We need a mobile robot for a systems integrator who is kitting out one customer's machining hall: a low wheeled base that carries a six-axis collaborative arm with a gripper, and a box for the parts it collects. It drives to a bench, picks finished parts and brings them away. The parts lie loose, so it has to find them itself. Plan on about 60 a year.

Parts weigh up to 5 kg and are up to 75 mm across where they're gripped. The arm should reach at least 800 mm from shoulder to wrist, and the robot mustn't tip with a part held right out. The box should take 30 litres and 30 kg. The customer will fit other tools later, so the arm has to end in an ISO 9409-1-50-4-M6 face. The base, bumpers included, has to stay within 1,000 x 700 mm to get round the hall, and the whole robot under 130 kg for the goods lift. It should do 1 m/s and run 4 hours on a charge from the hall's 48 V docks.

It's indoors and dry, but there are 1 in 12 ramps between the bays and 10 mm door sills. People walk past on every side, so it must be safe around them, easy to stop from either end, and have nothing hanging off the arm that could snag. A part must stay held if the power goes. The integrator's technician works alone on site and should be able to change the battery or a wheel without taking the arm off.

**Design reasoning**

## What the hall asks of it

Three cases size the robot.

- **Part held right out.** With the tool level, the part hangs 408 + 376 + 94 + 162 = 1,040 mm from the shoulder axis. Its 49 N puts 51 N m there. With the arm's own weight I estimate 118 N m.
- **Full robot on a ramp.** 110 kg of robot, 30 kg in the box and 5 kg in the gripper make 145 kg. A 1 in 12 slope pulls back with 145 x 9.81 / 12 ≈ 119 N.
- **Foot of the ramp.** With castors 650 mm apart and drive wheels midway, a wheel must drop 325 / 2 / 12 = 13.5 mm below the castors' line to keep its grip.

## Where the arm stands and how the base rolls

| Choice | Taken | Rejected, and why |
|---|---|---|
| Arm position | Front edge, 97 mm behind the bumper's face | Middle of the base: an 800 mm reach leaves 364 mm beyond the bumper, against about 700 |
| Drive | Two wheels, four castors | Four omnidirectional wheels: two more drives, for sideways travel nobody asks for |
| Ground contact | Each drive wheel shares a rocker with a rear castor | Rigid frame: at the ramp's foot the drive wheels hang free |
| Joint gears | Strain wave | Planetary: 3 arcminutes of backlash at the shoulder is 0.9 mm at the part |

The box takes the rear half, where its load balances the arm. Tipping forward turns about the front castors, at worst 295 mm ahead of the middle. The base, about 88 kg centred near mid-length, holds 88 x 9.81 x 0.295 ≈ 255 N m against about 130 from the arm and part.

## Keeping both tyres on the floor

The rockers swing ±5° on one Ø20 cross shaft, 90 mm behind the wheels and 235 mm ahead of the rear castors. The wheel falls 7.8 mm while its castor rises 20.5, so it reaches 7.8 + 20.5 / 2 ≈ 18 mm under the castors' line. The floor plate stops the swing.

If the whole 1,420 N stood on the two rockers, each would load the shaft with 710 N, about 80 mm outside its post. That bends it at 710 x 80 / 785 ≈ 72 MPa, easy for C45.

## Two joint sizes for six axes

J1 to J3 share one module and J4 to J6 a smaller one. Each has a frameless motor, strain wave gear, crossed-roller bearing, brake, two absolute encoders and a ring-shaped drive board around a hollow middle. Continuous motor figures allow for gear losses.

| Axis | Needed, N m | Motor, continuous | Gear, rated / allowed peak | Brake |
|---|---|---|---|---|
| J1 | 22, set by tyre grip | 112 | 87 / 200 | 156 |
| J2 | 118 | 112 | 87 / 200 | 156 |
| J3 | about 57 | 112 | 87 / 200 | 156 |
| J4 | about 16 | 16.7 | 10 / 34 | 35 |
| J5 | about 14.5 | 16.7 | 10 / 34 | 35 |
| J6 | 2.5, part 50 mm off axis | 16.7 | 10 / 34 | 35 |
| Each wheel | 119 N x 0.08 m / 2 = 4.8, plus rolling | 17 | – / 30 | built in |

So 5 kg at full stretch is a passing load. Larger shoulder and wrist gears and a stronger shoulder motor would remove that limit, but would make the arm heavier and bulkier; the buyer has yet to choose.

Joints meet in sockets clamped by twelve radial screws. A large one holds 12 x 4.5 kN x 0.15 x 45 mm ≈ 360 N m by friction. The upper arm is a Ø98 x 5 tube; at its bored ends, 4.5 mm thick, 118 N m gives 4 MPa.

J1 can also twist the base on the floor. With a part held right out in front, the tyres carry about 235 N if the base's centre of mass lies at mid-length, and an estimated 324 N with the battery and box drawing it back. At a friction of 0.6 and 235 mm from the middle they resist 33 to 46 N m. The arm's offset turns 25 N m at J1 into about 35 at the tyres, too much if they resist only 33. Hence J1's limit of 22 N m, which puts 35 x 22 / 25 ≈ 31 there; whether the base stays put is to be tested.

## A grip meant to outlast the power

One worm between two 20-tooth wheels drives both fingers through parallelograms. Its lead angle is 4.8°, so it should lock itself at rest. Each 62 mm link swings from -5° to 36.7°, which opens the pads 2 x 62 x (0.598 + 0.087) ≈ 85 mm. At rated torque each wheel takes 5.5 N m, or about 90 N at the finger. Holding 5 kg by friction then needs 49 / (2 x 90) = 0.27, which rubber pads should give on dry parts. Oily ones need a test and a stronger grip, since no pad reaches under a part that lies flat on the bench.

A stereo camera beside the gripper looks for the parts; whether it finds shiny ones lying loose is to be tested.

## What sixty a year allows

No piece repays a die or an injection mould, so shapes follow stock, sheet and simple patterns.

| Pieces | Material | Process and what it asks |
|---|---|---|
| Floor plate, frame, rockers | Mild steel S235 | Laser-cut plate and sawn 30 x 30 x 3 tube, welded; pivot holes reamed afterwards |
| Shell panels, deck rims | Steel DC01, 2 mm | Laser and bend; open flanges |
| Deck, box | Aluminium 5052-H32 | Laser and bend; welded box |
| Joint housings, forearm root | Aluminium A356 | Sand casting; machined seats |
| Arm tubes and their ends | Aluminium 6061-T6 | Drawn tube, turned ends bonded and pinned |
| Output flanges, motor shafts | Steel C45 | Turning, ground seats |
| Joint caps, camera cable's cover | PA12 | Powder printing; no draft needed |
| Foot, camera bracket; gripper's body, palm, links and fingers | Aluminium 6061-T6 | Turning and milling, anodised |

Motors, strain wave gears, bearings, brakes, castors, wheels, battery, scanners and controllers are bought.

## Wires through the elbow, people round the base

The arm's cables run inside, through Ø18 passages in the large joints and Ø9 in the small ones. Four cores side by side take 8.3 mm of that 9, so the wrist is tight, and their life there under ±175° of twist has to be tested. Only the camera's cable comes out, at the tool flange. On its way to the camera about 50 mm would lie open and could snag, so a cover on the bracket encloses them. There are no hoses.

Scanners look forward and back from a slot under the deck, and switching edges run round the skirt. Two stop buttons stand behind the box, one between arm and box, and one at each front corner of the deck. The arm senses contact by motor current. The flanks have no scanner, so over a flank the arm keeps to 250 mm/s, and the base travels only with the arm folded.

## Building it, and getting back in

Joints are built and wired on the bench. The welded frame takes rockers, castors and electrics, then the shell, top plate and arm. Leads are threaded as each joint goes on; caps close last. Deck and box follow.

The hatch round the arm's foot splits at the foot's middle, and the deck lifts off with the arm in place. The 220 mm wide battery then rises through a 228 mm window. A wheel slides 25 mm off its axle and drops through the floor plate.

## Check against the brief

The model below still lacks the changes that this text leaves open: those to scanners, gripper, castors with their frame, the joints' limits and J1's brake. They hold up its release.

| Target | Verdict |
|---|---|
| 5 kg parts | Partly met: without time limit to about 0.65 m from the shoulder with the tool down; beyond that only in passing; whether that will do is for the buyer to say |
| 75 mm grip | Met: 85 mm |
| 800 mm reach | Met: 408 + 376 + 96 = 880 mm, to where the last two axes cross |
| No tipping | Met forwards, factor about 2; backwards, with the box full and a part held out over it, about 22 N m turn the base about the rocker shaft, against 88 x 9.81 x 0.09 ≈ 78 if its centre of mass lies at mid-length, but only about 30 if it lies 55 mm further back, as the estimated 324 N on the tyres imply; that and sideways to be tested |
| 30 litres, 30 kg | Met: 516 x 282 x 259 mm is about 38 litres; the 4 mm deck alone, over 440 mm between posts, would bear 300 N at 300 x 440 / 8 / (286 x 4² / 6) ≈ 22 MPa |
| Tool face | Met: four M6 on Ø50, Ø63 spigot, Ø31.5 recess, Ø6 pin hole |
| 1,000 x 700 mm | Met: 872 x 612 mm over the bumpers |
| 130 kg | 110 kg estimated; to be weighed |
| 1 m/s | Met: 860° a second x π / 180 x 0.08 m = 1.2 m/s |
| 4 hours, 48 V | Not proven: 48 V x 30 Ah / 320 W = 4.5 h on a full discharge, but the 320 W are estimated; the draw has to be measured, and above 48 x 30 / 4 = 360 W the pack must grow; an aged pack gives less, and must be replaced below 4 x 320 / 48 ≈ 27 Ah; whether the docks meet the contacts, 80 mm up at the rear, and give the pack's charging voltage must be asked of the buyer |
| 1 in 12 ramps | Met: 18 mm of drop for 13.5 |
| 10 mm sills | To be tested at about 0.5 m/s; missed at a crawl, where a Ø75 castor needs a push of 0.93 times its load; larger castors are needed, sized to what the tyres can push, and a frame raised to suit; the drive wheels climb from a crawl only with a friction above √(80² - 70²) / 70 ≈ 0.55, too near the assumed 0.6 to go untested |
| Safe among people | Partly met: flanks rely on slow motion and contact, whose forces must be measured to ISO/TS 15066; the scanners must move to opposite corners, where two that see 270° cover all sides, and stay under 200 mm as the frame rises, to see someone lying on the floor; the room there, beside larger castors, has to be worked out |
| Stops at either end | Met: two behind the box, and one at each front corner of the deck, about 40 mm in from the bumper, since the one between arm and box lies 346 mm in, past the arm; the controller keeps the upper arm from swinging level over them, where its tube's underside, 348 - 98 / 2 = 299 mm up, would graze their heads at 301 |
| Nothing to snag | Met: the cables run inside the arm, and a cover encloses the 50 mm or so of camera cable that would lie open behind the bracket |
| Part held without power | Open: the worm locks while its friction exceeds tan 4.8° x cos 20° ≈ 0.08; a test with dry parts must show that it holds when shaken and that the pads keep their squeeze, or the gripper needs a motor brake and more force; oily ones need a stronger grip and a test |
| Battery or wheel out, arm on | Met, by one person, whose heaviest lift is the 9.2 kg battery; both need box and deck off first, and a wheel also needs its side panel off and the robot jacked up by about 130 mm and set on stands |

Two more hazards stay open. The joints have no hard stops, so ±175° is only the controller's limit, and a fault could overwind the cables; each joint needs a stop or a safety-rated limit. If the supply fails during a fast J1 swing, the brake closes on a moving arm and the base may slew a few degrees. J1's brake must be weak enough to slip before the tyres do, yet hold the arm on a ramp; its torque has to be worked out.

design.py (build123d, millimetres) builds the pieces and their assembly, and ends with product, the parts list, where each made piece names the folder of its shop programs. Its other words: bodies: what moves as one, the first standing still; joins: how the copies of a body hold; joints: a tree, each at 0 in the pose drawn; stops: copies that meet at the end of a range; loops: pins that close a linkage; couples: gears, screws, belts and cables; rolls: how it runs on the floor; cables: drawn only; order: each copy with the way it comes from, and how far; show: about six seconds of the product at work; along: threaded on before the wire is fixed; carries: the load of its use; yearly: how many are made in a year; spec: the ratings, loads, sizes and flows of such a product; drives: what moves each axis; tools: tool points with their payload. Part 1 of 5:

FILE: design.py
"""Mobile manipulator: a six-axis 5 kg collaborative arm with gripper and camera on a differential-drive base."""
import math
from collections import namedtuple
from types import SimpleNamespace

from build123d import *


# ---- Base, outside
BASE_LENGTH, BASE_WIDTH = 860, 600
NOSE_WIDTH, FACET_ANGLE, CORNER_R = 400, 18, 40
FLOOR_Z, FLOOR_T = 33, 4
BUMPER_TOP, SHELL_TOP, DECK_BOTTOM, DECK_TOP = 58, 168, 204, 262
SHELL_INSET, SHEET_T, PANEL_FLANGE, PANEL_SCREW_IN, SIDE_SEAM_Y, SEAM = 4, 2, 22, 13, 290, 0.5
SKIRT_INSET, BUMPER_PROUD, BUMPER_GAP = 3.5, 6, 12
BAND_WIDTH, BAND_LENGTH, BAND_R, BAND_T = 548, 730, 28, 1.5
GRILLE_X, GRILLE_COLUMNS, GRILLE_ROWS, GRILLE_PITCH, GRILLE_HOLE = 168, 10, 4, 8, 5.5
DECK_T, RIM_T, HATCH_WIDTH, HATCH_BACK, HATCH_DROP = 4, 2, 384, -235, 19
EYE_Z, EYE_WIDTH, EYE_HEIGHT, EYE_RIM, EYE_SPACING = 99, 88, 28, 3, 46
SCANNER_D, SCANNER_HEIGHT = 64, 64
LIGHT_STRIP, LIGHT_AT = (200, 10, 2), (140, 372)
BOX_WIDTH, BOX_DEPTH, BOX_HEIGHT, BOX_Y, BOX_LEAN = 520, 286, 261, 148, 1.3
LID_WIDTH, LID_DEPTH, LID_DROP, TRIM_Z, TRIM_HEIGHT, TRIM_BEVEL = 564, 328, 19, 166, 23, (7, 1.4)
EDGE_BREAK = 0.25  # chamfer on the cut edges of sheet that a hand meets
LID_OPENING = (490, 240)  # the arm loads the box through it

# ---- Base, inside
TUBE, TUBE_WALL, TUBE_R = 30, 3, 4  # welded frame
RAIL_X, RAIL_LENGTH, POST_YS, CROSS_YS, BEAM_Y, LIFTING_YS = 130, 690, (-245, 230), (-245, 110), -315, (-200, 280)
TOP_T, ARM_PLATE, DECK_POST, NUT_BAR = 4, (296, 144, 18), 50, (20, 10)
PANEL_BOSS, CLINCH_D, BAND_PLAY, UNIT_NOTCH, UNIT_FOOT_T = (16, 5, 22), 5.4, 1, 11, 2
STOP_AT, FRONT_STOP_AT, CORNER_STOP_AT, AERIAL_AT = (170, 385), (-170, -90), (228, -385), (50, 395)  # on the deck, behind the box, beside the arm and at the front corners
ISOLATOR, ISOLATOR_Y, ISOLATOR_NECK, ISOLATOR_STEM, ISOLATOR_GRIP = (56, 56, 44), 358, (22, 14), (12, 12), (44, 8, 24)  # its key stands on the deck, behind the box
WHEEL_D, WHEEL_WIDTH, TRACK = 160, 40, 470
ARCH_YS, ARCH_TOP, ARCH_FOOT, SPLASH_PLATE, SPLASH_AT = (-85, 101), 171, 16, (120, 70), (208, -246)
CASTOR_X, CASTOR_Y, CASTOR_D, CASTOR_HEIGHT, CASTOR_TRAIL = 200, 325, 75, 100, 30
CASTOR_BOLTS, CASTOR_PAD = (61.5, 51.5), (92, 82, 8)
PIVOT_Y, PIVOT_Z, PIVOT_D, PIVOT_PLAY, SPACER, ROCKER_T, ROCKER_SWING = 90, 85, 20, 0.05, (21, 30), 10, 5
BOSS_X, BOSS_D, BOSS_LENGTH, BUSH_D, BUSH_LENGTH, BUSH_FLANGE, HEEL_Y, HEEL_R = 180, 40, 54, 23, 16.5, 1.5, 220, 10
GEARBOX_PILOT, GEARBOX_PCD, AXLE_D, AXLE_LENGTH = 40, 52, 14, 45
SHELF, SHELF_POST = (220, 170), 85
POWER_BOARD, POWER_BOARD_AT, POWER_BOARD_POST = (110, 130), (-210, -168), 10
POWER_PLUGS = {"battery": (-36, 44.5), "charger": (-36, 28.5), "button": (-20, 17), "converter": (-36, 17), "brakes": (-36, 7.5), "contactors": (36, 2),
               "arm": (-36, -7), "wrist": (-36, -20.5), "right wheel": (-36, -32.5), "left wheel": (-36, -46.5)}
FAN_X, FAN_Z, FAN_BOLTS, DOCK_Z, BUTTON_Z, BUTTON_PITCH = 150, 108, 50, 80, 120, 56  # rear panel
DOCK_BLOCK, DOCK_BOSS, DOCK_PLATE, DOCK_PLATE_XS = (140, 28, 9), (108, 22, 3), (44, 18, 2), (-30, 30)
SCANNER_BRACKET, SCANNER_BRACKET_T, CAMERA_BRACKET = (70, 56, 28), 3, (90, 76, 20)
EDGE_LEAD_Y, EDGE_LEAD_Z, LEAD_HOLE, LOOM_Z = -120, 50, 5, 170  # cable ways

FLOOR_TOP = FLOOR_Z + FLOOR_T
PANEL_BOTTOM = FLOOR_TOP + PANEL_BOSS[2]
PANEL_HEIGHT = SHELL_TOP - SHEET_T - PANEL_BOTTOM
PANEL_Z = PANEL_BOTTOM + PANEL_HEIGHT / 2
BAND_HEIGHT = DECK_BOTTOM - BAND_PLAY - SHELL_TOP
SHELL_X, SHELL_Y = BASE_WIDTH / 2 - SHELL_INSET, BASE_LENGTH / 2 - SHELL_INSET
RAIL_Z = DECK_BOTTOM - TUBE / 2
POST_LENGTH = DECK_BOTTOM - TUBE - FLOOR_TOP
BEAM_Z = CASTOR_HEIGHT + CASTOR_PAD[2] + TUBE / 2
HANGER_LENGTH = RAIL_Z - BEAM_Z - TUBE
BEAM_LENGTH = 2 * CASTOR_X + CASTOR_PAD[1] - 16
CROSS_LENGTH = 2 * RAIL_X - TUBE
TOP_Z = DECK_BOTTOM + TOP_T
PIVOT_LENGTH = 2 * (BOSS_X + BOSS_LENGTH / 2 + BUSH_FLANGE) + 0.8
SPACER_LENGTH = BOSS_X - BOSS_LENGTH / 2 - BUSH_FLANGE - RAIL_X - TUBE / 2 - 0.2
SHELF_Z = FLOOR_TOP + SHELF_POST
SCANNER_Z = DECK_BOTTOM - 1 - SCANNER_HEIGHT

# Bought boxes of the base: size, middle, whether they stand on the shelf, and how they are turned
Unit = namedtuple("Unit", "size places shelf turn", defaults=(0,))
BATTERY = Unit((220, 186, 116), [(0, 228)], False)
COMPUTER = Unit((180, 126, 56), [(0, -160)], False)
ARM_CONTROLLER = Unit((110, 130, 80), [(210, -168)], False)
CONVERTER = Unit((48, 100, 44), [(243, 192)], False)
SAFETY_CONTROLLER = Unit((100, 45, 100), [(-170, 163)], False, 90)
CHARGE_DIODE = Unit((48, 32, 24), [(-85, -283)], False)
CONTACTOR = Unit((48, 46, 58), [(-243, 167), (-243, 219)], False)
WHEEL_DRIVER = Unit((96, 58, 29), [(-52, -31), (52, -31)], True)
FUSE_BLOCK = Unit((96, 45, 29), [(-52, 31)], True)
SWITCH = Unit((96, 45, 26), [(52, 31)], True)
INERTIAL = Unit((44, 22, 14), [(0, 70)], True)
BATTERY_HANDLE, ARM_PLUG = (130, 20, 34, 6), (26, 10, 16)

# ---- Arm
ARM_Y, SHOULDER_HEIGHT, UPPER_ARM, FOREARM, ELBOW_OFFSET, FLANGE_OFFSET = -339, 122, 408, 376, 118, 94
BASE_ANGLE, FOREARM_ANGLE, WRIST_ANGLE, ARM_RANGE = -5, 24, 6, 175
JOINT_GAP, FIT, BOND, DOWEL_D, BOARD_T, BOARD_POST = 0.5, 0.04, 0.04, 3, 1.6, 15
BEARING_PRESS, SEAM_BAND_T, ROOT_BAND_T, BAND_STRETCH, SEAT_CORNER, TUBE_PRESS, TUBE_LIP, TUBE_RELIEF = 0.008, 1.2, 1.5, 0.02, 3, 0.015, 1.5, (1, 0.2)
SOCKET_PLAY, PIN_PRESS, RING_CLAMP, HUB_BOND, END_FLOAT, GASKET_T, GASKET_GAP = 0.05, 0.02, 0.1, 0.024, 0.1, 1.5, 1
FLATS_PLAY, SPIGOT_RELIEF, CUP_PIN_PLAY, CUP_SLOT = 0.25, 0.3, 0.02, 0.6
FOOT_D, FOOT_FLANGE, FOOT_PCD, FOOT_NECK = 170, 14, 150, 132
UPPER_TUBE_D, FORE_TUBE_D, ARM_TUBE_WALL, SLEEVE = 98, 69, 5, 25
SEAT_WALL, SLEEVE_PLAY, TUBE_PIN = 4.5, 0.1, (4, 8)  # the arm tubes' bored ends and their pins
ROOT_REACH, ROOT_OUTLET_R, ROOT_WALL = 63, 37, 5.5
TOOL_PCD, TOOL_SPIGOT, TOOL_RECESS, TOOL_PIN = 50, (63, 6.5), (31.5, 6.2), 6  # ISO 9409-1-50-4-M6

# Board sockets that lie flat, with their plugs: length, width and height of the socket and of what stands out of it; the pins' count, pitch, way behind the mouth and hole (none: on pads);
# the pegs' count, pitch, way and hole
Plug, Row = namedtuple("Plug", "what socket plug grams pins pegs", defaults=(None,)), namedtuple("Row", "count pitch behind hole", defaults=(None,))
XT30 = Plug("XT30PW, 2 x 15 A, 30 A peak", (14.8, 10.2, 5.2), (7, 10.2, 5.2), 2.5, Row(2, 5, 13.1, 1.9), Row(2, 11, 3.1, 1))
MR30 = Plug("MR30PW, 3 x 15 A, 30 A peak", (14.6, 11.9, 5.2), (9, 11.9, 5.2), 3.5, Row(3, 3.5, 13.1, 1.9), Row(2, 13, 3.1, 1))
MICRO_FIT = Plug("Micro-Fit 43650, latching, 2 x 8.5 A", (9.9, 9.7, 5.6), (7.7, 6.9, 8.4), 1.2, Row(2, 3, 8.9, 1), Row(1, 0, 4.6, 3))
NANO_FIT = Plug("Nano-Fit 105313, latching, 3 x 8 A", (11.5, 8.4, 4.6), (8, 8, 7), 1.2, Row(3, 2.5, 10.4, 1.2), Row(2, 5, 3.2, 1.7))
PICO_LOCK_3 = Plug("Pico-Lock 504050, latching, 3 x 3 A", (6.6, 8.3, 2), (2.5, 7, 2), 0.2, Row(3, 1.5, 6.1))
PICO_LOCK_2 = Plug("Pico-Lock 504050, latching, 2 x 3 A", (6.6, 6.8, 2), (2.5, 5.5, 2), 0.2, Row(2, 1.5, 6.1))


def joint_size(**sizes):
    """A joint module about z, its cap toward +z and its branch toward +x; the heights of its stack follow from its sizes."""
    m = SimpleNamespace(**sizes)
    m.nose = m.front - m.ring_t - JOINT_GAP
    m.pitch = m.branch - m.nose
    m.crb_back = m.front + m.crb[2]
    m.cup_z = m.crb_back + 2
    m.spline_back = m.cup_z + m.cup_length
    m.spline_z = m.spline_back - m.spline_w
    m.web_z = m.spline_z - m.web_t
    m.barrel_top = m.spline_back + 2.5
    m.floor_z = m.spline_back + m.can_floor
    m.stack_z = m.floor_z + 1 + m.winding
    m.can_top = m.stack_z + m.stack + m.winding + 2.5
    m.rear_top = m.can_top + 2.5
    m.wave_back = m.floor_z - m.ball[2] - 2.5
    m.wave_front = m.spline_z - 7
    m.shaft_front = m.wave_front - m.tube_seal[2]
    m.board_z = m.rear_top + BOARD_POST
    m.shaft_top = m.board_z - 2
    m.hub_d = m.ball[0] - 1
    m.flats = m.hub_d - 1.5
    m.track_bore = m.hub_d - 2
    m.tube_z = m.front - 3
    m.tube_foot = m.tube_z + TUBE_LIP
    m.tube_seat = m.tube_d - FIT - TUBE_PRESS
    m.track_z = m.board_z + BOARD_T + 2
    m.tube_top = m.track_z + 4.7
    m.land_r = m.branch_r - 1
    m.seat_r = m.socket_d / 2 + 2.4
    m.seat_width = 1.7 * m.radial[0] + 1 + 2 * SEAT_CORNER
    return m


# The outside of the modules comes first
# plugs: each kind, and for each of its sockets the way that it faces and how far ahead and to the left its mouth lies. Of two, the first serves the branch and the second the cable tube;
# on the small board the tube's leads are soldered in at tails
LARGE = joint_size(
    name="Large", r=55, front=-54, ring_t=5, end=62, crown=5, edge=13, seam=31, slant=23, branch=65, branch_r=52.5, blend=3, cap_screw_z=31, scoop=(8, 1.5, 28), collar=11,
    bore_r=50.5, lip_r=44.5, cap_wall=2.5, cap_screw=(2.9, 9.5), tab_r=44, socket_d=90, socket=9, throat_r=37, dowel_r=41, radial=(4, 10, 12), hollow_r=30,
    crb=(60, 90, 13), seal=(70, 78, 4), ring_r=49.75, ring_screw=(3, 8, 8),
    ratio=120, spline_d=85, spline_w=10, spline_pcd=75, spline_screw=(4, 25, 12), teeth_d=63.5, cup_length=32, boss=(42, 5), cup_pcd=31, cup_screw=(5, 25, 8), cup_pin=(4, 12, 17.5), web_t=8,
    stator_d=70, stack=18, winding=5, gap_d=51, rotor_bore=40, can_r=43, flange_r=42, can_floor=4, post_r=39, post_m=3, ball=(30, 42, 7), shaft_bore=22,
    tube_d=20, tube_wall=1, tube_seal=(20, 26, 4), pin_angle=0, cone_angle=270,
    brake_r=30.3, brake_screw_r=26.5, lead_r=32.3, lead_angle=-64, lead_slot=10, brake_lead_angle=115, track_r=18, board_r=49, board_flat=34, core=2.4, phase_core=2.4, tails={},
    plugs={"bus": (XT30, (-45, 9.5, 27.8), (-60, -22, -27)), "signal": (PICO_LOCK_3, (0, 30.5, -7), (180, -26, 18)), "motor": (MR30, (0, -6.5, -38.3)), "brake": (PICO_LOCK_2, (180, 6, -40))})
SMALL = joint_size(
    name="Small", r=35, front=-46, ring_t=4.5, end=53, crown=2, edge=8, seam=24, slant=20, branch=45, branch_r=33.5, blend=2, cap_screw_z=23, scoop=(5, 1, 16), collar=3,
    bore_r=31.5, lip_r=31.5, cap_wall=2, cap_screw=(2.2, 6.5), tab_r=26.5, socket_d=54, socket=8, throat_r=20, dowel_r=23.5, radial=(3, 8, 12), hollow_r=16,
    crb=(30, 55, 10), seal=(38, 46, 4), ring_r=31.2, ring_screw=(2.5, 8, 8),
    ratio=100, spline_d=50, spline_w=6, spline_pcd=44, spline_screw=(3, 16, 6), teeth_d=35.6, cup_length=24.5, boss=(24, 3), cup_pcd=18, cup_screw=(3, 20, 6), cup_pin=(3, 10, 9), web_t=5,
    stator_d=50, stack=8, winding=4, gap_d=35, rotor_bore=26, can_r=29.5, flange_r=29.5, can_floor=6.5, post_r=27.3, post_m=2.5, ball=(17, 26, 5), shaft_bore=11,
    tube_d=10, tube_wall=0.5, tube_seal=(10, 14, 3), pin_angle=90, cone_angle=0,
    brake_r=20.8, brake_screw_r=17.6, lead_r=22.8, lead_angle=158, lead_slot=7, brake_lead_angle=130, track_r=10.5, board_r=31.2, board_flat=23, core=1.8, phase_core=1.5, tails={"bus": (-16, 2.5), "signal": (16.5, -13.5)},
    plugs={"bus": (MICRO_FIT, (-45, 5, 18.4)), "signal": (PICO_LOCK_3, (0, 20, -6.5)), "motor": (NANO_FIT, (103, 1, 25.6)), "brake": (PICO_LOCK_2, (180, 5, -25))})
CAP_SCREW_ANGLE, CORE_R = 72, 2.5
CUP_PIN_DEPTH, DOG_SCREW, CONE_SCREW, CONE_SLOT, UNDER_BOARD = 5, (3, 5), (2, 3), (2, 1), ("motor", "brake")
ROOT_DEPTH = ELBOW_OFFSET + LARGE.nose
FOOT_Z = TOP_Z + ARM_PLATE[2]
FOOT_HEIGHT = SHOULDER_HEIGHT + LARGE.nose
FLANGE_LENGTH = FLANGE_OFFSET + SMALL.nose
UPPER_TUBE_LENGTH = UPPER_ARM - 2 * (LARGE.branch + LARGE.collar)
FORE_TUBE_LENGTH = FOREARM - ROOT_REACH - SMALL.branch - 2 * SMALL.collar

# ---- Gripper and wrist camera, measured from the tool flange: z forward, x across the fingers
BRACKET_T, CAMERA, CAMERA_Y, LENS_SPACING = 6, (150, 28, 26), 66, 103
GRIPPER_D, GRIPPER_FRONT, PALM_FRONT, PALM_T, PALM_SLOT, NOSE_HALF = 70, 42, 82, 36, 22.4, 7.5
INNER_PIVOT, OUTER_PIVOT, LINK, PIN_D, DRIVE_PIN_R = (20, 62), (40, 52), 62, 5, 8
LINK_T, LINK_WIDTH, FINGER_WIDTH, FINGER_LENGTH, TANG_T, PAD = 6, 12, 22, 60, 9.8, (34, 3)
LINK_ANGLE, CLOSED_ANGLE, OPEN_ANGLE = 20, -5, 36.7
GRIPPER_BORE, GRIPPER_WALL, GRIP_MOTOR = 58, 6, (42, 27)
MODULE, WHEEL_TEETH, WORM_WHEEL_T, BACKLASH, WORM_SPAN, WORM_END, WORM_RELIEF = 1.25, 20, 10, 0.25, (53, 70), 73, (4, 0.15)
WORM_JOURNAL, WORM_KEY, KEY_PLAY, PAD_TOE = 5.96, (3, 4), 0.06, 0.25  # the toe takes up the pins' play, so that the whole pad bears
GRIP_SHAFT, SHAFT_KEY, KEY_SEAT, KEYWAY, THRUST_WASHER, WORM_FLOAT = (6, 23), (2, 2, 8), 1.2, (2.02, 4, 9), (10, 20, 1.5), 0.15  # parallel key to DIN 6885
WORM_HUB = GRIPPER_FRONT + WORM_FLOAT
WHEEL_PITCH_R, LEAD = WHEEL_TEETH * MODULE / 2, math.pi * MODULE
WORM_D = 2 * (INNER_PIVOT[0] - WHEEL_PITCH_R)  # its lead angle of 4.8 degrees locks itself
PAD_X = -(INNER_PIVOT[0] + LINK * math.sin(math.radians(CLOSED_ANGLE))) + 0.05

# ---- Holes, shared by the pieces that they join
UP, DOWN = (Align.CENTER, Align.CENTER, Align.MIN), (Align.CENTER, Align.CENTER, Align.MAX)
PITCH = {2: 0.4, 2.5: 0.45, 3: 0.5, 4: 0.7, 5: 0.8, 6: 1, 8: 1.25}
CLEAR = {2.5: 2.9, 3: 3.4, 4: 4.5, 5: 5.5, 6: 6.6, 8: 9}
HEAD = {2.5: 4.5, 3: 5.5, 4: 7, 5: 8.5, 6: 10, 8: 13}
Holes = namedtuple("Holes", "name places d depth kind blind counterbore countersink", defaults=("drill", False, None, None))


def sin(angle):
    return math.sin(math.radians(angle))


def cos(angle):
    return math.cos(math.radians(angle))


def tan(angle):
    return math.tan(math.radians(angle))


def axial(points, z, way=-1):
    return [(Vector(x, y, z), Vector(0, 0, way)) for x, y in points]


def bolt_circle(r, count, z, start=0, way=-1):
    return axial([(r * cos(start + 360 * k / count), r * sin(start + 360 * k / count)) for k in range(count)], z, way)


def spokes(r, angles, z):
    return [(Vector(r * cos(a), r * sin(a), z), Vector(-cos(a), -sin(a), 0)) for a in angles]


def corners(x, y, about=(0, 0)):
    return [(about[0] + i * x, about[1] + j * y) for j in (-1, 1) for i in (-1, 1)]


def either_side(x, y):
    return [(x, y), (-x, y)]


def point(frame, *p):
    return (frame * Pos(*p)).position


def way(frame, *d):
    return point(frame, *d) - frame.position


def carried(frame, places):
    return [(point(frame, *p), way(frame, *d)) for p, d in places]


def heads(places, sunk=0):
    """Where the screws of these holes bear."""
    return [Plane(p + d * sunk, z_dir=-d).location for p, d in places]


def pilot(holes):
    """Diameter and depth of the drill that goes before a tap or reamer."""
    if holes.kind == "tap":
        return round((holes.d - PITCH[holes.d]) * 20 + 0.01) / 20, holes.depth + 2 * PITCH[holes.d] * holes.blind
    return (round(holes.d - 0.21, 1), holes.depth + 0.8 * holes.blind) if holes.kind == "ream" else (holes.d, holes.depth)


def drill(*patterns):
    """Cuts patterns of holes into the part that is being built."""
    for holes in patterns:
        with Locations(*heads(holes.places)):
            Cylinder(holes.d / 2, holes.depth, align=DOWN, mode=Mode.SUBTRACT)
            if holes.blind and holes.kind != "drill":
                Cylinder(pilot(holes)[0] / 2, pilot(holes)[1], align=DOWN, mode=Mode.SUBTRACT)
            if holes.counterbore:
                Cylinder(holes.counterbore[0] / 2, holes.counterbore[1], align=DOWN, mode=Mode.SUBTRACT)
            if holes.countersink:
                Cone(holes.d / 2, holes.countersink / 2, (holes.countersink - holes.d) / 2, align=DOWN, mode=Mode.SUBTRACT)


def chamfered(profile):
    """The corners (r, z) of a turned profile; a third number is the chamfer at that corner."""
    out = []
    for before, here, after in zip(profile[-1:] + profile[:-1], profile, profile[1:] + profile[:1]):
        if len(here) == 2:
            out.append(here)
            continue
        for other in (before, after):
            f = here[2] / math.dist(here[:2], other[:2])
            out.append((here[0] + (other[0] - here[0]) * f, here[1] + (other[1] - here[1]) * f))
    return out


def half_section(profile):
    return Plane.XZ * Face(Wire.make_polygon(chamfered(profile)))


def band_section(inner, outer, low, high):
    return half_section([(inner, low), (outer, low), (outer, high), (inner, high)])


def bent_section(line, t, radius):
    """Sheet of thickness t to the left of a line of straights, bent at its corners with that inner radius."""
    points = [Vector(*p) for p in line]
    ways = [(b - a).normalized() for a, b in zip(points, points[1:])]
    lefts = [Vector(-w.Y, w.X) for w in ways]
    inner = [points[0] + lefts[0] * t, *(p + (a + b) * (t / (1 + a.dot(b))) for p, a, b in zip(points[1:-1], lefts, lefts[1:])), points[-1] + lefts[-1] * t]
    radii = radius if isinstance(radius, list) else [radius] * (len(line) - 2)
    section = Face(Wire.make_polygon(points + inner[::-1]))
    for on_line, beside, r, before, after in zip(points[1:-1], inner[1:-1], radii, ways, ways[1:]):
        inside, outside = (beside, on_line) if before.cross(after).Z > 0 else (on_line, beside)
        for corner, size in ((inside, r), (outside, r + t)):
            section = section.fillet_2d(size, [min(section.vertices(), key=lambda v: (Vector(v) - corner).length)])
    return section


# ================================================================ Joint modules
def socket_angles(m):
    return [(90 + 360 * (k + 0.5) / m.radial[2]) % 360 for k in range(m.radial[2])]


def dowel_at(m):
    return (0, m.dowel_r)


def socket_holes(m, frame):
    """The socket that takes a spigot: radial screws under the seam band, and a dowel in its floor. The screws stand free in their holes; they are tightened crosswise while the spigot
    is pressed home, draw the socket's wall onto it and hold by friction: 360 N m in a large socket (twelve at 4.5 kN) and 120 N m in a small one (twelve at 2.5 kN), at 0.15."""
    return [Holes("radial screws", carried(frame, spokes(m.seat_r, socket_angles(m), -m.socket / 2)), CLEAR[m.radial[0]], m.seat_r - m.socket_d / 2 + 0.5),
            Holes("clocking dowel", carried(frame, axial([dowel_at(m)], -m.socket)), DOWEL_D + 0.05, 4.5, blind=True)]


def cut_screw_seats(m, frame):
    """Notches in a socket's land, in which the radial screws' heads lie."""
    with BuildSketch(mode=Mode.PRIVATE) as seats:
        with PolarLocations(m.seat_r + 2 * SEAT_CORNER, m.radial[2], socket_angles(m)[0]):
            RectangleRounded(4 * SEAT_CORNER, m.seat_width, SEAT_CORNER)
    extrude(frame * seats.sketch, m.socket, way(frame, 0, 0, -1), mode=Mode.SUBTRACT)


def spigot_holes(m, face, relief=0):
    size, length, _ = m.radial
    return [Holes("radial screws", spokes(m.socket_d / 2, socket_angles(m), face - m.socket / 2), size, length - 1, "tap", True),
            Holes("clocking dowel", axial([dowel_at(m)], face - m.socket + relief, 1), DOWEL_D - PIN_PRESS, 4.5, "ream", True)]


def socket_profile(m):
    return [(0, 1), (0, -m.socket), (m.socket_d / 2, -m.socket), (m.socket_d / 2, -0.3), (m.socket_d / 2 + 0.3, 0), (m.socket_d / 2 + 0.3, 1)]


def branch_frame(m):
    return Pos(m.branch, 0, 0) * Rot(0, 90, 0)


def seam_plane(m):
    return Plane((0, 0, m.seam), x_dir=(cos(m.slant), 0, sin(m.slant)), z_dir=(-sin(m.slant), 0, cos(m.slant)))


def barrel_section(m, wall=0):
    """Half of the barrel that housing and cap share: a cylinder with a crowned, rounded end."""
    r, top, low = m.r - wall, m.end - wall, m.front - 10
    with BuildSketch(Plane.XZ, mode=Mode.PRIVATE) as section:
        with BuildLine():
            Polyline((0, top), (0, low), (r, low), (r, top - m.crown))
            TangentArc((0, top), (r, top - m.crown), tangent=(1, 0))
        make_face()
        fillet(section.vertices().group_by(Axis.X)[-1].sort_by(Axis.Y)[-1], m.edge - wall)
    return section.sketch


def housing_skin(m, beyond=0):
    """Barrel and branch, blended, before the ends are faced."""
    with BuildPart() as skin:
        revolve(barrel_section(m), Axis.Z)
        with Locations(Rot(90, 0, 0) * Rot(0, 90, 0)):
            Cylinder(m.branch_r, m.branch + beyond, align=UP)
        fillet(skin.edges().filter_by(GeomType.BSPLINE), m.blend)
    return skin.part


def housing_bores(m):
    """Radius, start and end of the machined bores: output bearing, room for screw heads, web, circular spline."""
    return [(m.crb[1] / 2, m.front, m.crb_back), (m.spline_pcd / 2 + HEAD[m.spline_screw[0]] / 2 + 0.75, m.crb_back, m.web_z),
            (m.teeth_d / 2 + 1.2, m.web_z, m.spline_z), (m.spline_d / 2, m.spline_z, m.barrel_top)]


def housing_room(m, beyond=0):
    """The cored room round the motor, with the cables' way into the branch."""
    shoulder = m.branch - m.socket - 7
    neck = [(m.bore_r, m.branch_r - 12), (m.lip_r, m.branch_r - 5)] if m.lip_r < m.bore_r else []
    with BuildPart() as room:
        with Locations(Rot(90, 0, 0) * Rot(0, 90, 0)):
            Cylinder(m.branch_r - 5, shoulder, align=UP)
        fillet(room.edges().filter_by(GeomType.CIRCLE).sort_by(Axis.X)[-1], CORE_R)
        with Locations(Rot(90, 0, 0) * Rot(0, 90, 0)):
            Cylinder(m.throat_r, m.branch + beyond, align=UP)
        with Locations((0, 0, m.barrel_top)):
            Box(2 * (m.bore_r + 1), 3 * m.r, 2 * m.r, align=DOWN, mode=Mode.SUBTRACT)
        with BuildSketch(Plane.XZ) as barrel:
            Polygon((0, m.barrel_top), (m.bore_r, m.barrel_top), *neck, (m.lip_r, m.end + beyond), (0, m.end + beyond), align=None)
            fillet(barrel.vertices().group_by(Axis.Y)[0].sort_by(Axis.X)[-1], CORE_R)
        revolve(axis=Axis.Z)
        with BuildSketch(Plane.YZ.offset(m.r / 2)):
            with Locations((0, m.socket_d / 2 - 7.5)):
                Circle(7)
        extrude(amount=m.branch - m.socket + 3 - m.r / 2)
    return room.part


def cap_screws(m):
    return spokes(m.r, (-CAP_SCREW_ANGLE, CAP_SCREW_ANGLE), m.cap_screw_z)


def scoop_path(m, angle):
    """The way of the ball that scoops out a cap screw's seat: from over the screw, beside the seam toward the branch, until it leaves the skin."""
    ball, depth, length = m.scoop
    turn = math.degrees(length * cos(m.slant) / m.r) * (-1 if angle > 0 else 1)
    ends = [(m.r + ball / 2 - depth, angle, m.cap_screw_z), (m.r + ball / 2 + 0.1, angle + turn, m.cap_screw_z + length * sin(m.slant))]
    return [Vector(r * cos(a), r * sin(a), z) for r, a, z in ends]


def cut_scoops(m):
    for angle in (-CAP_SCREW_ANGLE, CAP_SCREW_ANGLE):
        start, end = scoop_path(m, angle)
        along = Plane(start, x_dir=end - start, z_dir=(end - start).cross(Vector(cos(angle), sin(angle), 0)))
        with BuildSketch(along) as track:
            SlotCenterPoint(((end - start).length / 2, 0), (0, 0), m.scoop[0])
            split(bisect_by=Plane.XZ)
        revolve(track.sketch, Axis(start, end - start), mode=Mode.SUBTRACT)


def ring_screws(m, z):
    return bolt_circle(m.ring_r, m.ring_screw[2], z, 180 / m.ring_screw[2], 1)


def spline_screws(m, z):
    return bolt_circle(m.spline_pcd / 2, m.spline_screw[2], z, 0, 1)


def cup_screws(m, z, direction=-1):
    return bolt_circle(m.cup_pcd / 2, m.cup_screw[2], z, 0, direction)


def cup_pins(m, z):
    return bolt_circle(m.cup_pin[2], 2, z, 180 / m.cup_screw[2])


def board_posts(m, z):
    return bolt_circle(m.post_r, 4, z, 45)


def brake_screws(m, z):
    return bolt_circle(m.brake_screw_r, 3, z)


def housing_holes(m):
    return [Holes("bearing ring screws", ring_screws(m, m.front + RING_CLAMP), m.ring_screw[0], 7, "tap", True),
            Holes("circular spline screws", spline_screws(m, m.web_z), CLEAR[m.spline_screw[0]], m.web_t),
            Holes("cap screws", cap_screws(m), round(m.cap_screw[0] + 0.3, 1), m.r - m.bore_r + 0.5, counterbore=(round(2 * m.cap_screw[0] + 0.7), m.r - m.bore_r - 2)),
            *socket_holes(m, branch_frame(m))]


def make_housing(m):
    """The output bearing stands a little proud of its face, so that the bearing ring presses the split outer ring shut."""
    skin, room = housing_skin(m), housing_room(m, 1)
    with BuildPart() as housing:
        add(skin)
        split(bisect_by=seam_plane(m), keep=Keep.BOTTOM)
        split(bisect_by=Plane.XY.offset(m.front + RING_CLAMP), keep=Keep.TOP)
        add(room, mode=Mode.SUBTRACT)
        for r, low, high in housing_bores(m):
            with Locations((0, 0, low)):
                Cylinder(r, high - low, align=UP, mode=Mode.SUBTRACT)
        with Locations((0, 0, m.front + RING_CLAMP)):
            Cone(m.crb[1] / 2 + 0.4, m.crb[1] / 2, 0.4, align=UP, mode=Mode.SUBTRACT)
        revolve(branch_frame(m) * half_section(socket_profile(m)), Axis.X, mode=Mode.SUBTRACT)
        revolve(branch_frame(m) * band_section(m.land_r, m.r + 5, -m.socket, 1), Axis.X, mode=Mode.SUBTRACT)
        cut_screw_seats(m, branch_frame(m))
        cut_scoops(m)
        drill(*housing_holes(m))
    return housing.part


def cap_holes(m):
    return [Holes("cap screws", spokes(m.bore_r - 0.2, (-CAP_SCREW_ANGLE, CAP_SCREW_ANGLE), m.cap_screw_z), round(0.8 * m.cap_screw[0], 1), m.bore_r - m.tab_r + 0.3)]


def make_cap(m):
    """Slanted cap; two tabs reach into the housing and take its screws."""
    with BuildPart() as outside:
        revolve(barrel_section(m, 1), Axis.Z)
    with BuildPart() as ribs:
        revolve(band_section(m.tab_r, m.r, m.cap_screw_z - 3.5, m.end), Axis.Z)
        add(outside.part, mode=Mode.INTERSECT)
        split(bisect_by=seam_plane(m).offset(GASKET_GAP), keep=Keep.TOP)
        revolve(band_section(m.tab_r, m.bore_r - 0.2, m.cap_screw_z - 3.5, m.cap_screw_z + 14), Axis.Z)
        with BuildSketch():
            for angle in (-CAP_SCREW_ANGLE, CAP_SCREW_ANGLE):
                Rectangle(m.r, 8, rotation=angle, align=(Align.MIN, Align.CENTER))
        extrude(amount=m.end, mode=Mode.INTERSECT)
    with BuildPart() as cap:
        revolve(barrel_section(m), Axis.Z)
        revolve(barrel_section(m, m.cap_wall), Axis.Z, mode=Mode.SUBTRACT)
        split(bisect_by=seam_plane(m).offset(GASKET_GAP), keep=Keep.TOP)
        add(ribs.part)
        drill(*cap_holes(m))
    return cap.part


def seam_outline(m, wall, arcs=16):
    """Where the seam cuts the barrel, that far under its skin, as arcs in the seam's own plane."""
    with BuildPart(mode=Mode.PRIVATE) as barrel:
        revolve(barrel_section(m, wall), Axis.Z)
        split(bisect_by=seam_plane(m), keep=Keep.TOP)
    seam = seam_plane(m).to_local_coords(barrel.faces().filter_by(GeomType.PLANE).sort_by(SortBy.AREA)[-1].outer_wire())
    points = [seam @ (k / arcs / 2) for k in range(2 * arcs)] * 2
    return Face(Wire([Edge.make_three_point_arc(*points[2 * k:2 * k + 3]) for k in range(arcs)]))


def make_cap_gasket(m):
    """Closed-cell foam, squeezed by a third under the cap's rim."""
    outside, inside = seam_outline(m, 0.2), seam_outline(m, m.r - m.bore_r - 0.2)
    with BuildPart() as gasket:
        extrude(outside, GASKET_T, (0, 0, 1))
        extrude(inside, GASKET_T, (0, 0, 1), mode=Mode.SUBTRACT)
    return gasket.part


def bearing_ring_profile(m):
    low = m.front - m.ring_t
    return [(m.seal[1] / 2, low, 0.3), (m.r, low, 0.4), (m.r, m.front, 0.2), (m.seal[1] / 2, m.front, 0.3)]


def bearing_ring_holes(m):
    size = m.ring_screw[0]
    return [Holes("bearing ring screws", ring_screws(m, m.front - m.ring_t), CLEAR[size], m.ring_t, counterbore=(HEAD[size] + 0.5, size))]


def make_bearing_ring(m):
    """Clamps the output bearing's outer ring and carries the lip seal."""
    with BuildPart() as ring:
        revolve(half_section(bearing_ring_profile(m)), Axis.Z)
        drill(*bearing_ring_holes(m))
    return ring.part


def output_flange_profile(m):
    low, spigot, hub, bore = m.nose - m.socket, (m.socket_d - SOCKET_PLAY) / 2, (m.crb[0] - HUB_BOND) / 2, m.tube_seat / 2
    lip, relief, relief_top = m.tube_d / 2 - m.tube_wall, bore + TUBE_RELIEF[1], m.tube_foot + TUBE_RELIEF[0]
    return [(m.hollow_r, low, 0.5), (spigot, low, 0.5), (spigot, m.nose, 0.3), (m.seal[0] / 2, m.nose), (m.seal[0] / 2, m.front, 0.5), (hub, m.front),
            (hub, m.crb_back, 0.5), (bore, m.crb_back, 0.5), (bore, relief_top), (relief, relief_top), (relief, m.tube_foot), (lip, m.tube_foot), (lip, m.tube_z, 0.5), (m.hollow_r, m.tube_z)]


def output_flange_holes(m):
    return [Holes("cup screws", cup_screws(m, m.crb_back), CLEAR[m.cup_screw[0]], m.crb_back - m.tube_z), Holes("cup pins", cup_pins(m, m.crb_back), m.cup_pin[0] - PIN_PRESS, CUP_PIN_DEPTH, "ream", True),
            *spigot_holes(m, m.nose)]


def make_output_flange(m):
    """The cable tube's seat is ground true to the bearing's hub, and ends at a shoulder. Its lip is chamfered for the cables."""
    with BuildPart() as flange:
        revolve(half_section(output_flange_profile(m)), Axis.Z)
        drill(*output_flange_holes(m))
    return flange.part


def cup_washer_holes(m):
    return [Holes("cup screws", cup_screws(m, m.cup_z), CLEAR[m.cup_screw[0]], m.cup_z - m.crb_back), Holes("cup pins", cup_pins(m, m.cup_z), m.cup_pin[0] + 0.3, m.cup_z - m.crb_back)]


def make_cup_washer(m):
    """Lies under the cup's boss, and keeps the output bearing's bonded inner ring on its hub."""
    with BuildPart() as washer:
        revolve(band_section(m.tube_d / 2 + 0.2, m.seal[0] / 2, m.crb_back, m.cup_z), Axis.Z)
        drill(*cup_washer_holes(m))
    return washer.part


def encoder_screw(m, r):
    return spokes(r, [m.cone_angle], m.track_z + 3.1)


def make_cable_tube(m):
    """Shields the cables from the rotor and brings the output's angle back to the board. Pressed into the output flange, it stands free in the motor shaft, where only a seal's lip touches it."""
    (at, inward), = encoder_screw(m, m.tube_d / 2)
    with BuildPart() as tube:
        revolve(band_section(m.tube_d / 2 - m.tube_wall, (m.tube_d - FIT) / 2, m.tube_foot, m.tube_top), Axis.Z)
        with BuildSketch(Plane(at, x_dir=(0, 0, 1), z_dir=inward)):
            SlotOverall(*CONE_SLOT)
        extrude(amount=m.tube_wall + 0.2, mode=Mode.SUBTRACT)
    return tube.part


def motor_can_profile(m):
    seat, lip_r, bore, winding_r = m.floor_z - m.ball[2], m.ball[1] / 2 - 1.5, m.stator_d / 2 + BOND / 2, m.stator_d / 2 - 1
    boss = [(lip_r, seat - 1.5), (m.ball[1] / 2 + 3, seat - 1.5, 0.3), (m.ball[1] / 2 + 3, m.spline_back)] if seat - 1.5 < m.spline_back else [(lip_r, m.spline_back)]
    spigot = (m.spline_d - FIT) / 2
    return [*boss, (spigot, m.spline_back, 0.4), (spigot, m.spline_back + 4), (m.can_r, m.spline_back + 4), (m.can_r, m.can_top, 0.3), (bore, m.can_top, 0.3), (bore, m.stack_z),
            (winding_r, m.stack_z), (winding_r, m.floor_z), (m.ball[1] / 2, m.floor_z, 0.3), (m.ball[1] / 2, seat), (lip_r, seat)]


def motor_can_holes(m):
    blind = m.spline_pcd > m.stator_d
    return [Holes("circular spline screws", spline_screws(m, m.spline_back), m.spline_screw[0], 8.5 if blind else m.can_floor, "tap", blind),
            Holes("board posts", board_posts(m, m.can_top), m.post_m, 6.5, "tap", True)]


def make_motor_can(m):
    """Holds the stator and the front bearing, and clamps the circular spline."""
    with BuildPart() as can:
        revolve(half_section(motor_can_profile(m)), Axis.Z)
        drill(*motor_can_holes(m))
    return can.part


def rear_flange_profile(m):
    low, boss, plug, lip_r = m.rear_top - m.ball[2], m.ball[1] / 2 + 2.5, m.stator_d / 2, m.ball[1] / 2 - 1.5
    return [(m.ball[1] / 2, low, 0.3), (boss, low, 0.3), (boss, m.can_top - 1.5), (plug, m.can_top - 1.5, 0.3), (plug, m.can_top), (m.flange_r, m.can_top, 0.3), (m.flange_r, m.rear_top, 0.3),
            (boss, m.rear_top), (boss, m.rear_top + 1.5, 0.3), (lip_r, m.rear_top + 1.5), (lip_r, m.rear_top + END_FLOAT), (m.ball[1] / 2, m.rear_top + END_FLOAT)]


def rear_flange_holes(m):
    return [Holes("board posts", board_posts(m, m.rear_top), CLEAR[m.post_m], 2.5), Holes("brake screws", brake_screws(m, m.rear_top), m.post_m, 4, "tap")]


def make_rear_flange(m):
    """The motor's three leads are laid into its slot from the rim, so that it goes on and comes off with their plug in place."""
    with BuildPart() as flange:
        revolve(half_section(rear_flange_profile(m)), Axis.Z)
        with BuildSketch(Plane.XY.offset(m.rear_top)):
            with PolarLocations(m.brake_r, 1, m.lead_angle):
                RectangleRounded(m.flange_r, m.lead_slot, SEAT_CORNER, align=(Align.MIN, Align.CENTER))
        extrude(amount=-m.ball[2], mode=Mode.SUBTRACT)
        drill(*rear_flange_holes(m))
    return flange.part


def motor_shaft_profile(m):
    journal, step, seat, top = m.ball[0] / 2 + BEARING_PRESS / 2, m.ball[0] / 2 + 1.2, (m.rotor_bore - BOND) / 2, m.shaft_top
    hub, track, rotor_end = (m.hub_d - BOND) / 2, (m.track_bore - BOND) / 2, m.stack_z + m.stack + 2
    bore, seal = m.shaft_bore / 2, m.tube_seal[1] / 2
    return [(seal, m.shaft_front, 0.3), (hub, m.shaft_front, 0.3), (hub, m.wave_back), (journal, m.wave_back, 0.2), (journal, m.floor_z), (step, m.floor_z), (step, m.floor_z + 1),
            (seat + 1.5, m.floor_z + 1), (seat + 1.5, m.stack_z - 2), (seat, m.stack_z - 2), (seat, rotor_end, 0.4), (step, rotor_end), (step, m.rear_top - m.ball[2]), (journal, m.rear_top - m.ball[2]),
            (journal, m.rear_top + 2, 0.2), (hub, m.rear_top + 2), (hub, top - 2, 0.2), (track, top - 2), (track, top, 0.2), (bore, top, 0.3), (bore, m.wave_front), (seal, m.wave_front)]


def dog_screws(m, r):
    return spokes(r, (0, 90), m.wave_front + 3)


def motor_shaft_holes(m):
    return [Holes("dog points", dog_screws(m, m.hub_d / 2), 2.05, 1.4, blind=True)]


def make_motor_shaft(m):
    """The seal in its nose keeps the reducer's grease from brake and board. Two dog points drive the wave generator, two flats the brake disc."""
    with BuildPart() as shaft:
        revolve(half_section(motor_shaft_profile(m)), Axis.Z)
        with Locations(*[(0, side * ((m.flats - FLATS_PLAY) / 2 + 1), m.rear_top + 2) for side in (-1, 1)]):
            Box(m.hub_d, 2, BOARD_POST, align=UP, mode=Mode.SUBTRACT)
        drill(*motor_shaft_holes(m))
    return shaft.part


def plug_places(m, name):
    """The motor's and the brake's sockets hang under the board, where the slanted seam lays the joint open."""
    face = Pos(0, 0, m.board_z) * Rot(180, 0, 0) if name in UNDER_BOARD else Pos(0, 0, m.board_z + BOARD_T)
    return [Rot(0, 0, turn) * Pos(ahead, left) * face for turn, ahead, left in m.plugs[name][1:]]


def socket_pin_holes(m):
    rows = [(place, row) for name, (kind, *_) in m.plugs.items() for place in plug_places(m, name) for row in (kind.pins, kind.pegs) if row and row.hole]
    return [Holes("socket", axial([tuple(point(place, -row.behind, (k - (row.count - 1) / 2) * row.pitch, 0))[:2] for k in range(row.count)], BOARD_T), row.hole, BOARD_T) for place, row in rows]


def make_drive_board(m):
    """Ring-shaped servo drive; the flat lets the cables down to the branch, and two notches take the cap's tabs."""
    with BuildPart() as board:
        with BuildSketch():
            Circle(m.board_r)
            Circle(m.tube_d / 2 + 1, mode=Mode.SUBTRACT)
            with Locations((m.board_flat, 0)):
                Rectangle(m.board_r, 2 * m.board_r, align=(Align.MIN, Align.CENTER), mode=Mode.SUBTRACT)
            for angle in (-CAP_SCREW_ANGLE, CAP_SCREW_ANGLE):
                with PolarLocations(m.tab_r - 1, 1, angle):
                    RectangleRounded(10, 10, 1, align=(Align.MIN, Align.CENTER), mode=Mode.SUBTRACT)
            with PolarLocations(m.post_r, 4, 45):
                Circle(m.post_m / 2 + 0.1, mode=Mode.SUBTRACT)
        extrude(amount=BOARD_T)
        drill(*socket_pin_holes(m))
    return board.part


def seam_band_bore(land_r):
    return math.floor(10 * land_r * (1 - BAND_STRETCH)) / 10


def make_seam_band(land_r, width, t=SEAM_BAND_T):
    """Stretched over its land, it hides the radial screws."""
    with BuildPart() as band:
        revolve(band_section(seam_band_bore(land_r), land_r + t, -width, 0), Axis.Z)
    return band.part


# ---- Bought parts of a joint, most in the module's coordinates
def make_circular_spline(m):
    with BuildPart() as spline:
        revolve(half_section([(m.teeth_d / 2 + 0.45, m.spline_z), (m.spline_d / 2 - 0.01, m.spline_z, 0.4), (m.spline_d / 2 - 0.01, m.spline_back, 0.4), (m.teeth_d / 2 + 0.45, m.spline_back)]), Axis.Z)
        drill(Holes("screws", spline_screws(m, m.spline_z), m.spline_screw[0] + 0.5, m.spline_w))
    return spline.part


def flexspline_holes(m):
    top = m.cup_z + m.boss[1]
    return [Holes("screws", cup_screws(m, top), m.cup_screw[0], m.boss[1], "tap"), Holes("pin", cup_pins(m, top)[:1], m.cup_pin[0] + CUP_PIN_PLAY, m.boss[1])]


def make_flexspline(m):
    """Its boss is drilled to order. One pin has a hole and the other a radial slot, so that both go in whatever their pitch strays, and both bear the torque."""
    r, bore, boss, top = m.teeth_d / 2, m.tube_d / 2 + 0.03, m.boss[0] / 2, m.spline_back - 0.7
    slot, _ = cup_pins(m, m.cup_z)[1]
    with BuildPart() as cup:
        revolve(half_section([(bore, m.cup_z), (boss, m.cup_z), (boss, m.cup_z + 1.5), (r - 0.1, m.cup_z + 1.5, 0.6), (r - 0.1, m.spline_z), (r + 0.3, m.spline_z), (r + 0.3, top), (r - 0.6, top),
                              (r - 0.6, m.cup_z + 2, 0.3), (boss, m.cup_z + 2), (boss, m.cup_z + m.boss[1]), (bore, m.cup_z + m.boss[1])]), Axis.Z)
        drill(*flexspline_holes(m))
        with BuildSketch(Plane(slot, x_dir=(slot.X, slot.Y, 0), z_dir=(0, 0, 1))):
            SlotCenterToCenter(CUP_SLOT, m.cup_pin[0] + CUP_PIN_PLAY)
        extrude(amount=m.boss[1], mode=Mode.SUBTRACT)
    return cup.part


def wave_holes(m):
    return [Holes("set screws", dog_screws(m, m.hub_d / 2 + 4), DOG_SCREW[0], 4.5, "tap")]


def make_wave_generator(m):
    """Hub and oval cam in its thin ball bearing, drawn round"""
    r, bore, top, race = m.teeth_d / 2 - 0.75, m.hub_d / 2, m.spline_back - 1, m.teeth_d / 16
    dish = r - race - 2
    with BuildPart() as wave:
        revolve(half_section([(bore, m.wave_front), (bore + 4, m.wave_front, 0.3), (bore + 4, m.spline_z), (r, m.spline_z, 0.3), (r, top, 0.3), (dish, top), (dish, m.wave_back), (bore, m.wave_back)]), Axis.Z)
        revolve(band_section(r - race - 1, r - 1, m.spline_z, m.spline_z + race), Axis.Z, mode=Mode.SUBTRACT)
        with Locations((0, 0, m.spline_z + race * 0.6)):
            with PolarLocations(r - 1 - race / 2, 19):
                Sphere(race * 0.46)
        drill(*wave_holes(m))
    return wave.part


def make_stator_stack(m):
    with BuildPart() as stack:
        with BuildSketch(Plane.XY.offset(m.stack_z)):
            Circle(m.stator_d / 2)
            Circle(m.gap_d / 2, mode=Mode.SUBTRACT)
            with PolarLocations(m.gap_d / 2, 18):
                Rectangle(2.4, 1.2, mode=Mode.SUBTRACT)
        extrude(amount=m.stack)
    return stack.part


def make_windings(m):
    inner, outer = m.gap_d / 2 + 1.3, m.stator_d / 2 - 2
    with BuildPart() as windings:
        for z, side in ((m.stack_z, -1), (m.stack_z + m.stack, 1)):
            revolve(half_section([(inner, z), (outer, z), (outer, z + side * m.winding, 1.2), (inner, z + side * m.winding, 1.2)]), Axis.Z)
            with Locations((0, 0, z + side * m.winding)):
                with PolarLocations((inner + outer) / 2, 18, 10):
                    Box(outer - inner + 2, 1, m.winding * 1.5, mode=Mode.SUBTRACT)
    return windings.part


def make_rotor(m):
    outer = m.gap_d / 2 - 0.6
    with BuildPart() as rotor:
        with BuildSketch(Plane.XY.offset(m.stack_z - 2)):
            Circle(outer)
            Circle(m.rotor_bore / 2, mode=Mode.SUBTRACT)
            with PolarLocations(outer, 16):
                Rectangle(4, 0.6, mode=Mode.SUBTRACT)
        extrude(amount=m.stack + 4)
    return rotor.part


def make_race(size, outer, split_at=0.5):
    """One ring of a rolling bearing: bore, outside, width."""
    bore, outside, width = size[0] / 2, size[1] / 2, size[2]
    middle = bore + (outside - bore) * split_at
    a, b = (middle + 0.05, outside) if outer else (bore, middle - 0.05)
    with BuildPart() as race:
        revolve(half_section([(a, 0, 0.3), (b, 0, 0.3), (b, width, 0.3), (a, width, 0.3)]), Axis.Z)
    return race.part

def make_lip_seal(size):
    """Shaft, bore and width; its open side, for the grease, looks up."""
    shaft, bore, width = (size[0] - FIT) / 2, size[1] / 2, size[2]
    section = [(0.2, 0), (1, 0), (1, 1), (0.7, 1), (0.7, 0.3), (0.35, 0.3), (0.3, 0.85), (0, 0.85), (0, 0.6)]
    with BuildPart() as seal:
        revolve(half_section([(shaft + across * (bore - shaft), along * width) for across, along in section]), Axis.Z)
    return seal.part


def make_brake_body(m):
    z, hub, disc, boss = m.rear_top, m.ball[0] / 2 + 2.5, m.brake_screw_r - 2.5, m.ball[1] / 2 + 2.55
    with BuildPart() as brake:
        revolve(half_section([(boss, z), (m.brake_r, z), (m.brake_r, z + 2.5), (m.brake_r - 0.8, z + 2.5), (m.brake_r - 0.8, z + 4.3), (m.brake_r, z + 4.3), (m.brake_r, z + 10, 0.4), (hub, z + 10),
                              (hub, z + 4.3), (disc, z + 4.3), (disc, z + 2.5), (hub, z + 2.5), (hub, z + 1.7), (boss, z + 1.7)]), Axis.Z)
        drill(Holes("screws", brake_screws(m, z + 10), CLEAR[m.post_m], 10, counterbore=(HEAD[m.post_m] + 0.5, 3.7)))
    return brake.part


def make_brake_disc(m):
    """Floats on the shaft's flats, with more play than they and its bore stray, so that the springs pinch it between both friction faces."""
    z, hub, disc = m.rear_top, m.hub_d / 2 + 2.6, m.brake_screw_r - 3
    with BuildPart() as rotor:
        revolve(half_section([(0, z + 2.5), (hub, z + 2.5), (hub, z + 2.65), (disc, z + 2.65), (disc, z + 4.15), (hub, z + 4.15), (hub, z + 10), (0, z + 10)]), Axis.Z)
        with BuildSketch(Plane.XY.offset(z)):
            Circle(m.hub_d / 2)
            Rectangle(m.hub_d, m.flats, mode=Mode.INTERSECT)
        extrude(amount=10, mode=Mode.SUBTRACT)
    return rotor.part


def make_motor_track(m):
    """Set against the shaft's shoulder with a low-strength retaining compound, so that it pulls off when the brake is changed."""
    with BuildPart() as track:
        revolve(band_section(m.track_bore / 2, m.track_r + 2.5, m.shaft_top - 2, m.shaft_top), Axis.Z)
    return track.part


def output_track_holes(m):
    return [Holes("set screw", encoder_screw(m, m.tube_d / 2 + 3), CONE_SCREW[0], 3.5, "tap")]


def make_output_track(m):
    """It is set 0.5 mm over its read head with a feeler gauge. Its screw's cone finds a slot along the cable tube, so that the joint keeps its zero when the board is changed;
    the ring's run-out is measured once against the motor's encoder, and stored."""
    bore, hub, z = m.tube_d / 2, m.tube_d / 2 + 3, m.track_z
    with BuildPart() as track:
        revolve(half_section([(bore, z), (m.track_r + 2, z), (m.track_r + 2, z + 1.5), (hub, z + 1.5), (hub, m.tube_top), (bore, m.tube_top)]), Axis.Z)
        drill(*output_track_holes(m))
    return track.part


def make_read_head():
    with BuildPart() as head:
        Box(7, 5, 1.5, align=UP)
    return head.part


def make_plug(length, width, height):
    """Keyed socket with its latched plug."""
    with BuildPart() as plug:
        Box(length, width, height, align=UP)
        with Locations((length / 4, 0, height)):
            Box(length / 2, 3, 1.2, mode=Mode.SUBTRACT)
    return plug.part


def make_board_plug(kind):
    """A socket with its plug in it, as their outlines."""
    with BuildPart() as plug:
        Box(*kind.socket, align=(Align.MAX, Align.CENTER, Align.MIN))
        Box(*kind.plug, align=(Align.MIN, Align.CENTER, Align.MIN))
        chamfer(plug.edges().group_by(Axis.X)[-1].sort_by(Axis.Z)[-1], 0.6)
    return plug.part


# ================================================================ Links
FOOT_SOCKET = Pos(0, 0, FOOT_HEIGHT)


def foot_profile():
    m, top, neck = LARGE, FOOT_HEIGHT, FOOT_NECK / 2
    flare = DECK_TOP - FOOT_Z
    return [(neck - 9, 0, 0.5), (FOOT_D / 2, 0, 0.5), (FOOT_D / 2, FOOT_FLANGE, 1), (neck, FOOT_FLANGE), (neck, flare + 6), (m.branch_r + 2, top - m.socket), (m.land_r, top - m.socket), (m.land_r, top, 0.3),
            (m.socket_d / 2, top, 0.3), (m.socket_d / 2, top - m.socket), (m.throat_r, top - m.socket), (m.throat_r, top - m.socket - 8), (neck - 19, top - m.socket - 8), (neck - 9, flare - 4)]


def foot_bolts(z):
    return bolt_circle(FOOT_PCD / 2, 4, z, 45)


def foot_dowels(z, direction):
    return bolt_circle(FOOT_PCD / 2, 2, z, 0, direction)


def foot_holes():
    return [Holes("foot bolts", foot_bolts(FOOT_FLANGE), CLEAR[8], FOOT_FLANGE), Holes("foot dowels", foot_dowels(FOOT_FLANGE, -1), 6.05, FOOT_FLANGE, "ream"),
            *socket_holes(LARGE, FOOT_SOCKET)]


def make_foot():
    """Its flange lies under the deck"""
    with BuildPart() as foot:
        revolve(half_section(foot_profile()), Axis.Z)
        cut_screw_seats(LARGE, FOOT_SOCKET)
        drill(*foot_holes())
    return foot.part


def tube_end_profile(m, d):
    spigot, sleeve, bore = (m.socket_d - SOCKET_PLAY) / 2, (d - SLEEVE_PLAY) / 2 - SEAT_WALL, m.socket_d / 2 - m.radial[1] - 2.5
    step, low, top = m.branch_r - d / 2, SPIGOT_RELIEF - m.socket, m.collar + SLEEVE
    collar = [(m.branch_r, 0, 0.4), (m.branch_r, m.collar - step)] if step > 0 else [(d / 2, 0, 0.4)]
    return [(bore, low, 0.5), (spigot, low, 0.5), (spigot, 0), *collar, (d / 2, m.collar), (sleeve, m.collar), (sleeve, top, 0.8), (sleeve - 3.5, top, 0.3), (sleeve - 3.5, 6), (bore, 6)]


def tube_end_holes(m, d):
    return [*spigot_holes(m, 0, SPIGOT_RELIEF), Holes("tube pin", spokes(d / 2 - SEAT_WALL, [m.pin_angle], m.collar + SLEEVE / 2), TUBE_PIN[0] + 0.02, 4, "ream")]


def make_tube_end(m, d):
    """Bonded into an arm tube, where a pin clocks it; its spigot centres it in a joint's socket and stays clear of the floor. Its collar alone seats,
    and blends a thicker branch into the tube."""
    with BuildPart() as end:
        revolve(half_section(tube_end_profile(m, d)), Axis.Z)
        drill(*tube_end_holes(m, d))
    return end.part


def arm_tube_profile(d, length):
    seat, bore, deep = d / 2 - SEAT_WALL, d / 2 - ARM_TUBE_WALL, SLEEVE + 1
    return [(seat, 0, 0.5), (d / 2, 0), (d / 2, length), (seat, length, 0.5), (seat, length - deep), (bore, length - deep), (bore, deep), (seat, deep)]


def arm_tube_holes(m, d, length):
    """For the pins, which lie flush on the side that faces the other link"""
    return [Holes("tube pins", [*spokes(d / 2, [m.pin_angle], SLEEVE / 2), *spokes(d / 2, [m.pin_angle], length - SLEEVE / 2)], TUBE_PIN[0] - PIN_PRESS, ARM_TUBE_WALL, "ream")]


def make_arm_tube(m, d, length):
    with BuildPart() as tube:
        revolve(half_section(arm_tube_profile(d, length)), Axis.Z)
        drill(*arm_tube_holes(m, d, length))
    return tube.part


ROOT_OUTLET = Pos(ROOT_REACH, 0, -ROOT_DEPTH) * Rot(0, 90, 0)
ROOT_LAND_R = ROOT_OUTLET_R - 1


def root_bend(first_r, last_r):
    """The quarter bend from the elbow's diameter to the forearm's: circles in planes that fan about a line inside the bend."""
    hinge, steps = Vector(ROOT_REACH - SMALL.socket, 0, -LARGE.socket), 8
    sections = []
    for k in range(steps + 1):
        angle, f = 90 * k / steps, k / steps
        ease = f * f * (3 - 2 * f)
        out = hinge.X + (ROOT_DEPTH + hinge.Z - hinge.X) * ease
        middle = hinge + Vector(-cos(angle), 0, -sin(angle)) * out
        sections.append(Wire.make_circle(first_r + (last_r - first_r) * ease, Plane(middle, x_dir=(cos(angle), 0, sin(angle)), z_dir=(sin(angle), 0, -cos(angle)))))
    return Solid.make_loft(sections)


def root_room():
    """The cored hollow; it stops short of both sockets' floors, where the throats go on."""
    with BuildPart() as room:
        add(root_bend(LARGE.branch_r - ROOT_WALL, ROOT_OUTLET_R - ROOT_WALL))
        split(bisect_by=Plane.XY.offset(-LARGE.socket - 8), keep=Keep.BOTTOM)
        split(bisect_by=Plane.YZ.offset(ROOT_REACH - SMALL.socket - 8), keep=Keep.BOTTOM)
        Cylinder(LARGE.throat_r, LARGE.socket + 11, align=DOWN)
        with Locations(ROOT_OUTLET):
            Cylinder(SMALL.throat_r, SMALL.socket + 11, align=DOWN)
    return room.part


def root_holes():
    return socket_holes(LARGE, Location()) + socket_holes(SMALL, ROOT_OUTLET)


def make_forearm_root():
    room = root_room()
    with BuildPart() as root:
        add(root_bend(LARGE.branch_r, ROOT_OUTLET_R))
        Cylinder(LARGE.land_r, LARGE.socket, align=DOWN)
        with Locations(ROOT_OUTLET):
            Cylinder(ROOT_LAND_R, SMALL.socket, align=DOWN)
        add(room, mode=Mode.SUBTRACT)
        revolve(half_section(socket_profile(LARGE)), Axis.Z, mode=Mode.SUBTRACT)
        revolve(ROOT_OUTLET * half_section(socket_profile(SMALL)), Axis((0, 0, -ROOT_DEPTH), (1, 0, 0)), mode=Mode.SUBTRACT)
        cut_screw_seats(LARGE, Location())
        cut_screw_seats(SMALL, ROOT_OUTLET)
        drill(*root_holes())
    return root.part


FLANGE_SOCKET = Pos(0, 0, -FLANGE_LENGTH) * Rot(180, 0, 0)
CAMERA_CABLE, CAMERA_CABLE_Z, CAMERA_CABLE_HOLE, CAMERA_SLEEVE = 2.5, -22, 8, (9.2, 12)
TOOL_SOCKET, TOOL_NUT, TOOL_WEB, TOOL_PLUG_D, TOOL_PLUG_END = (16, 12), (19, 3), -11, 10, -11
TOOL_LUG, TOOL_KEYWAY, TOOL_LEAD_IN = (9, 2, 4), (9.1, 2.05), 0.5
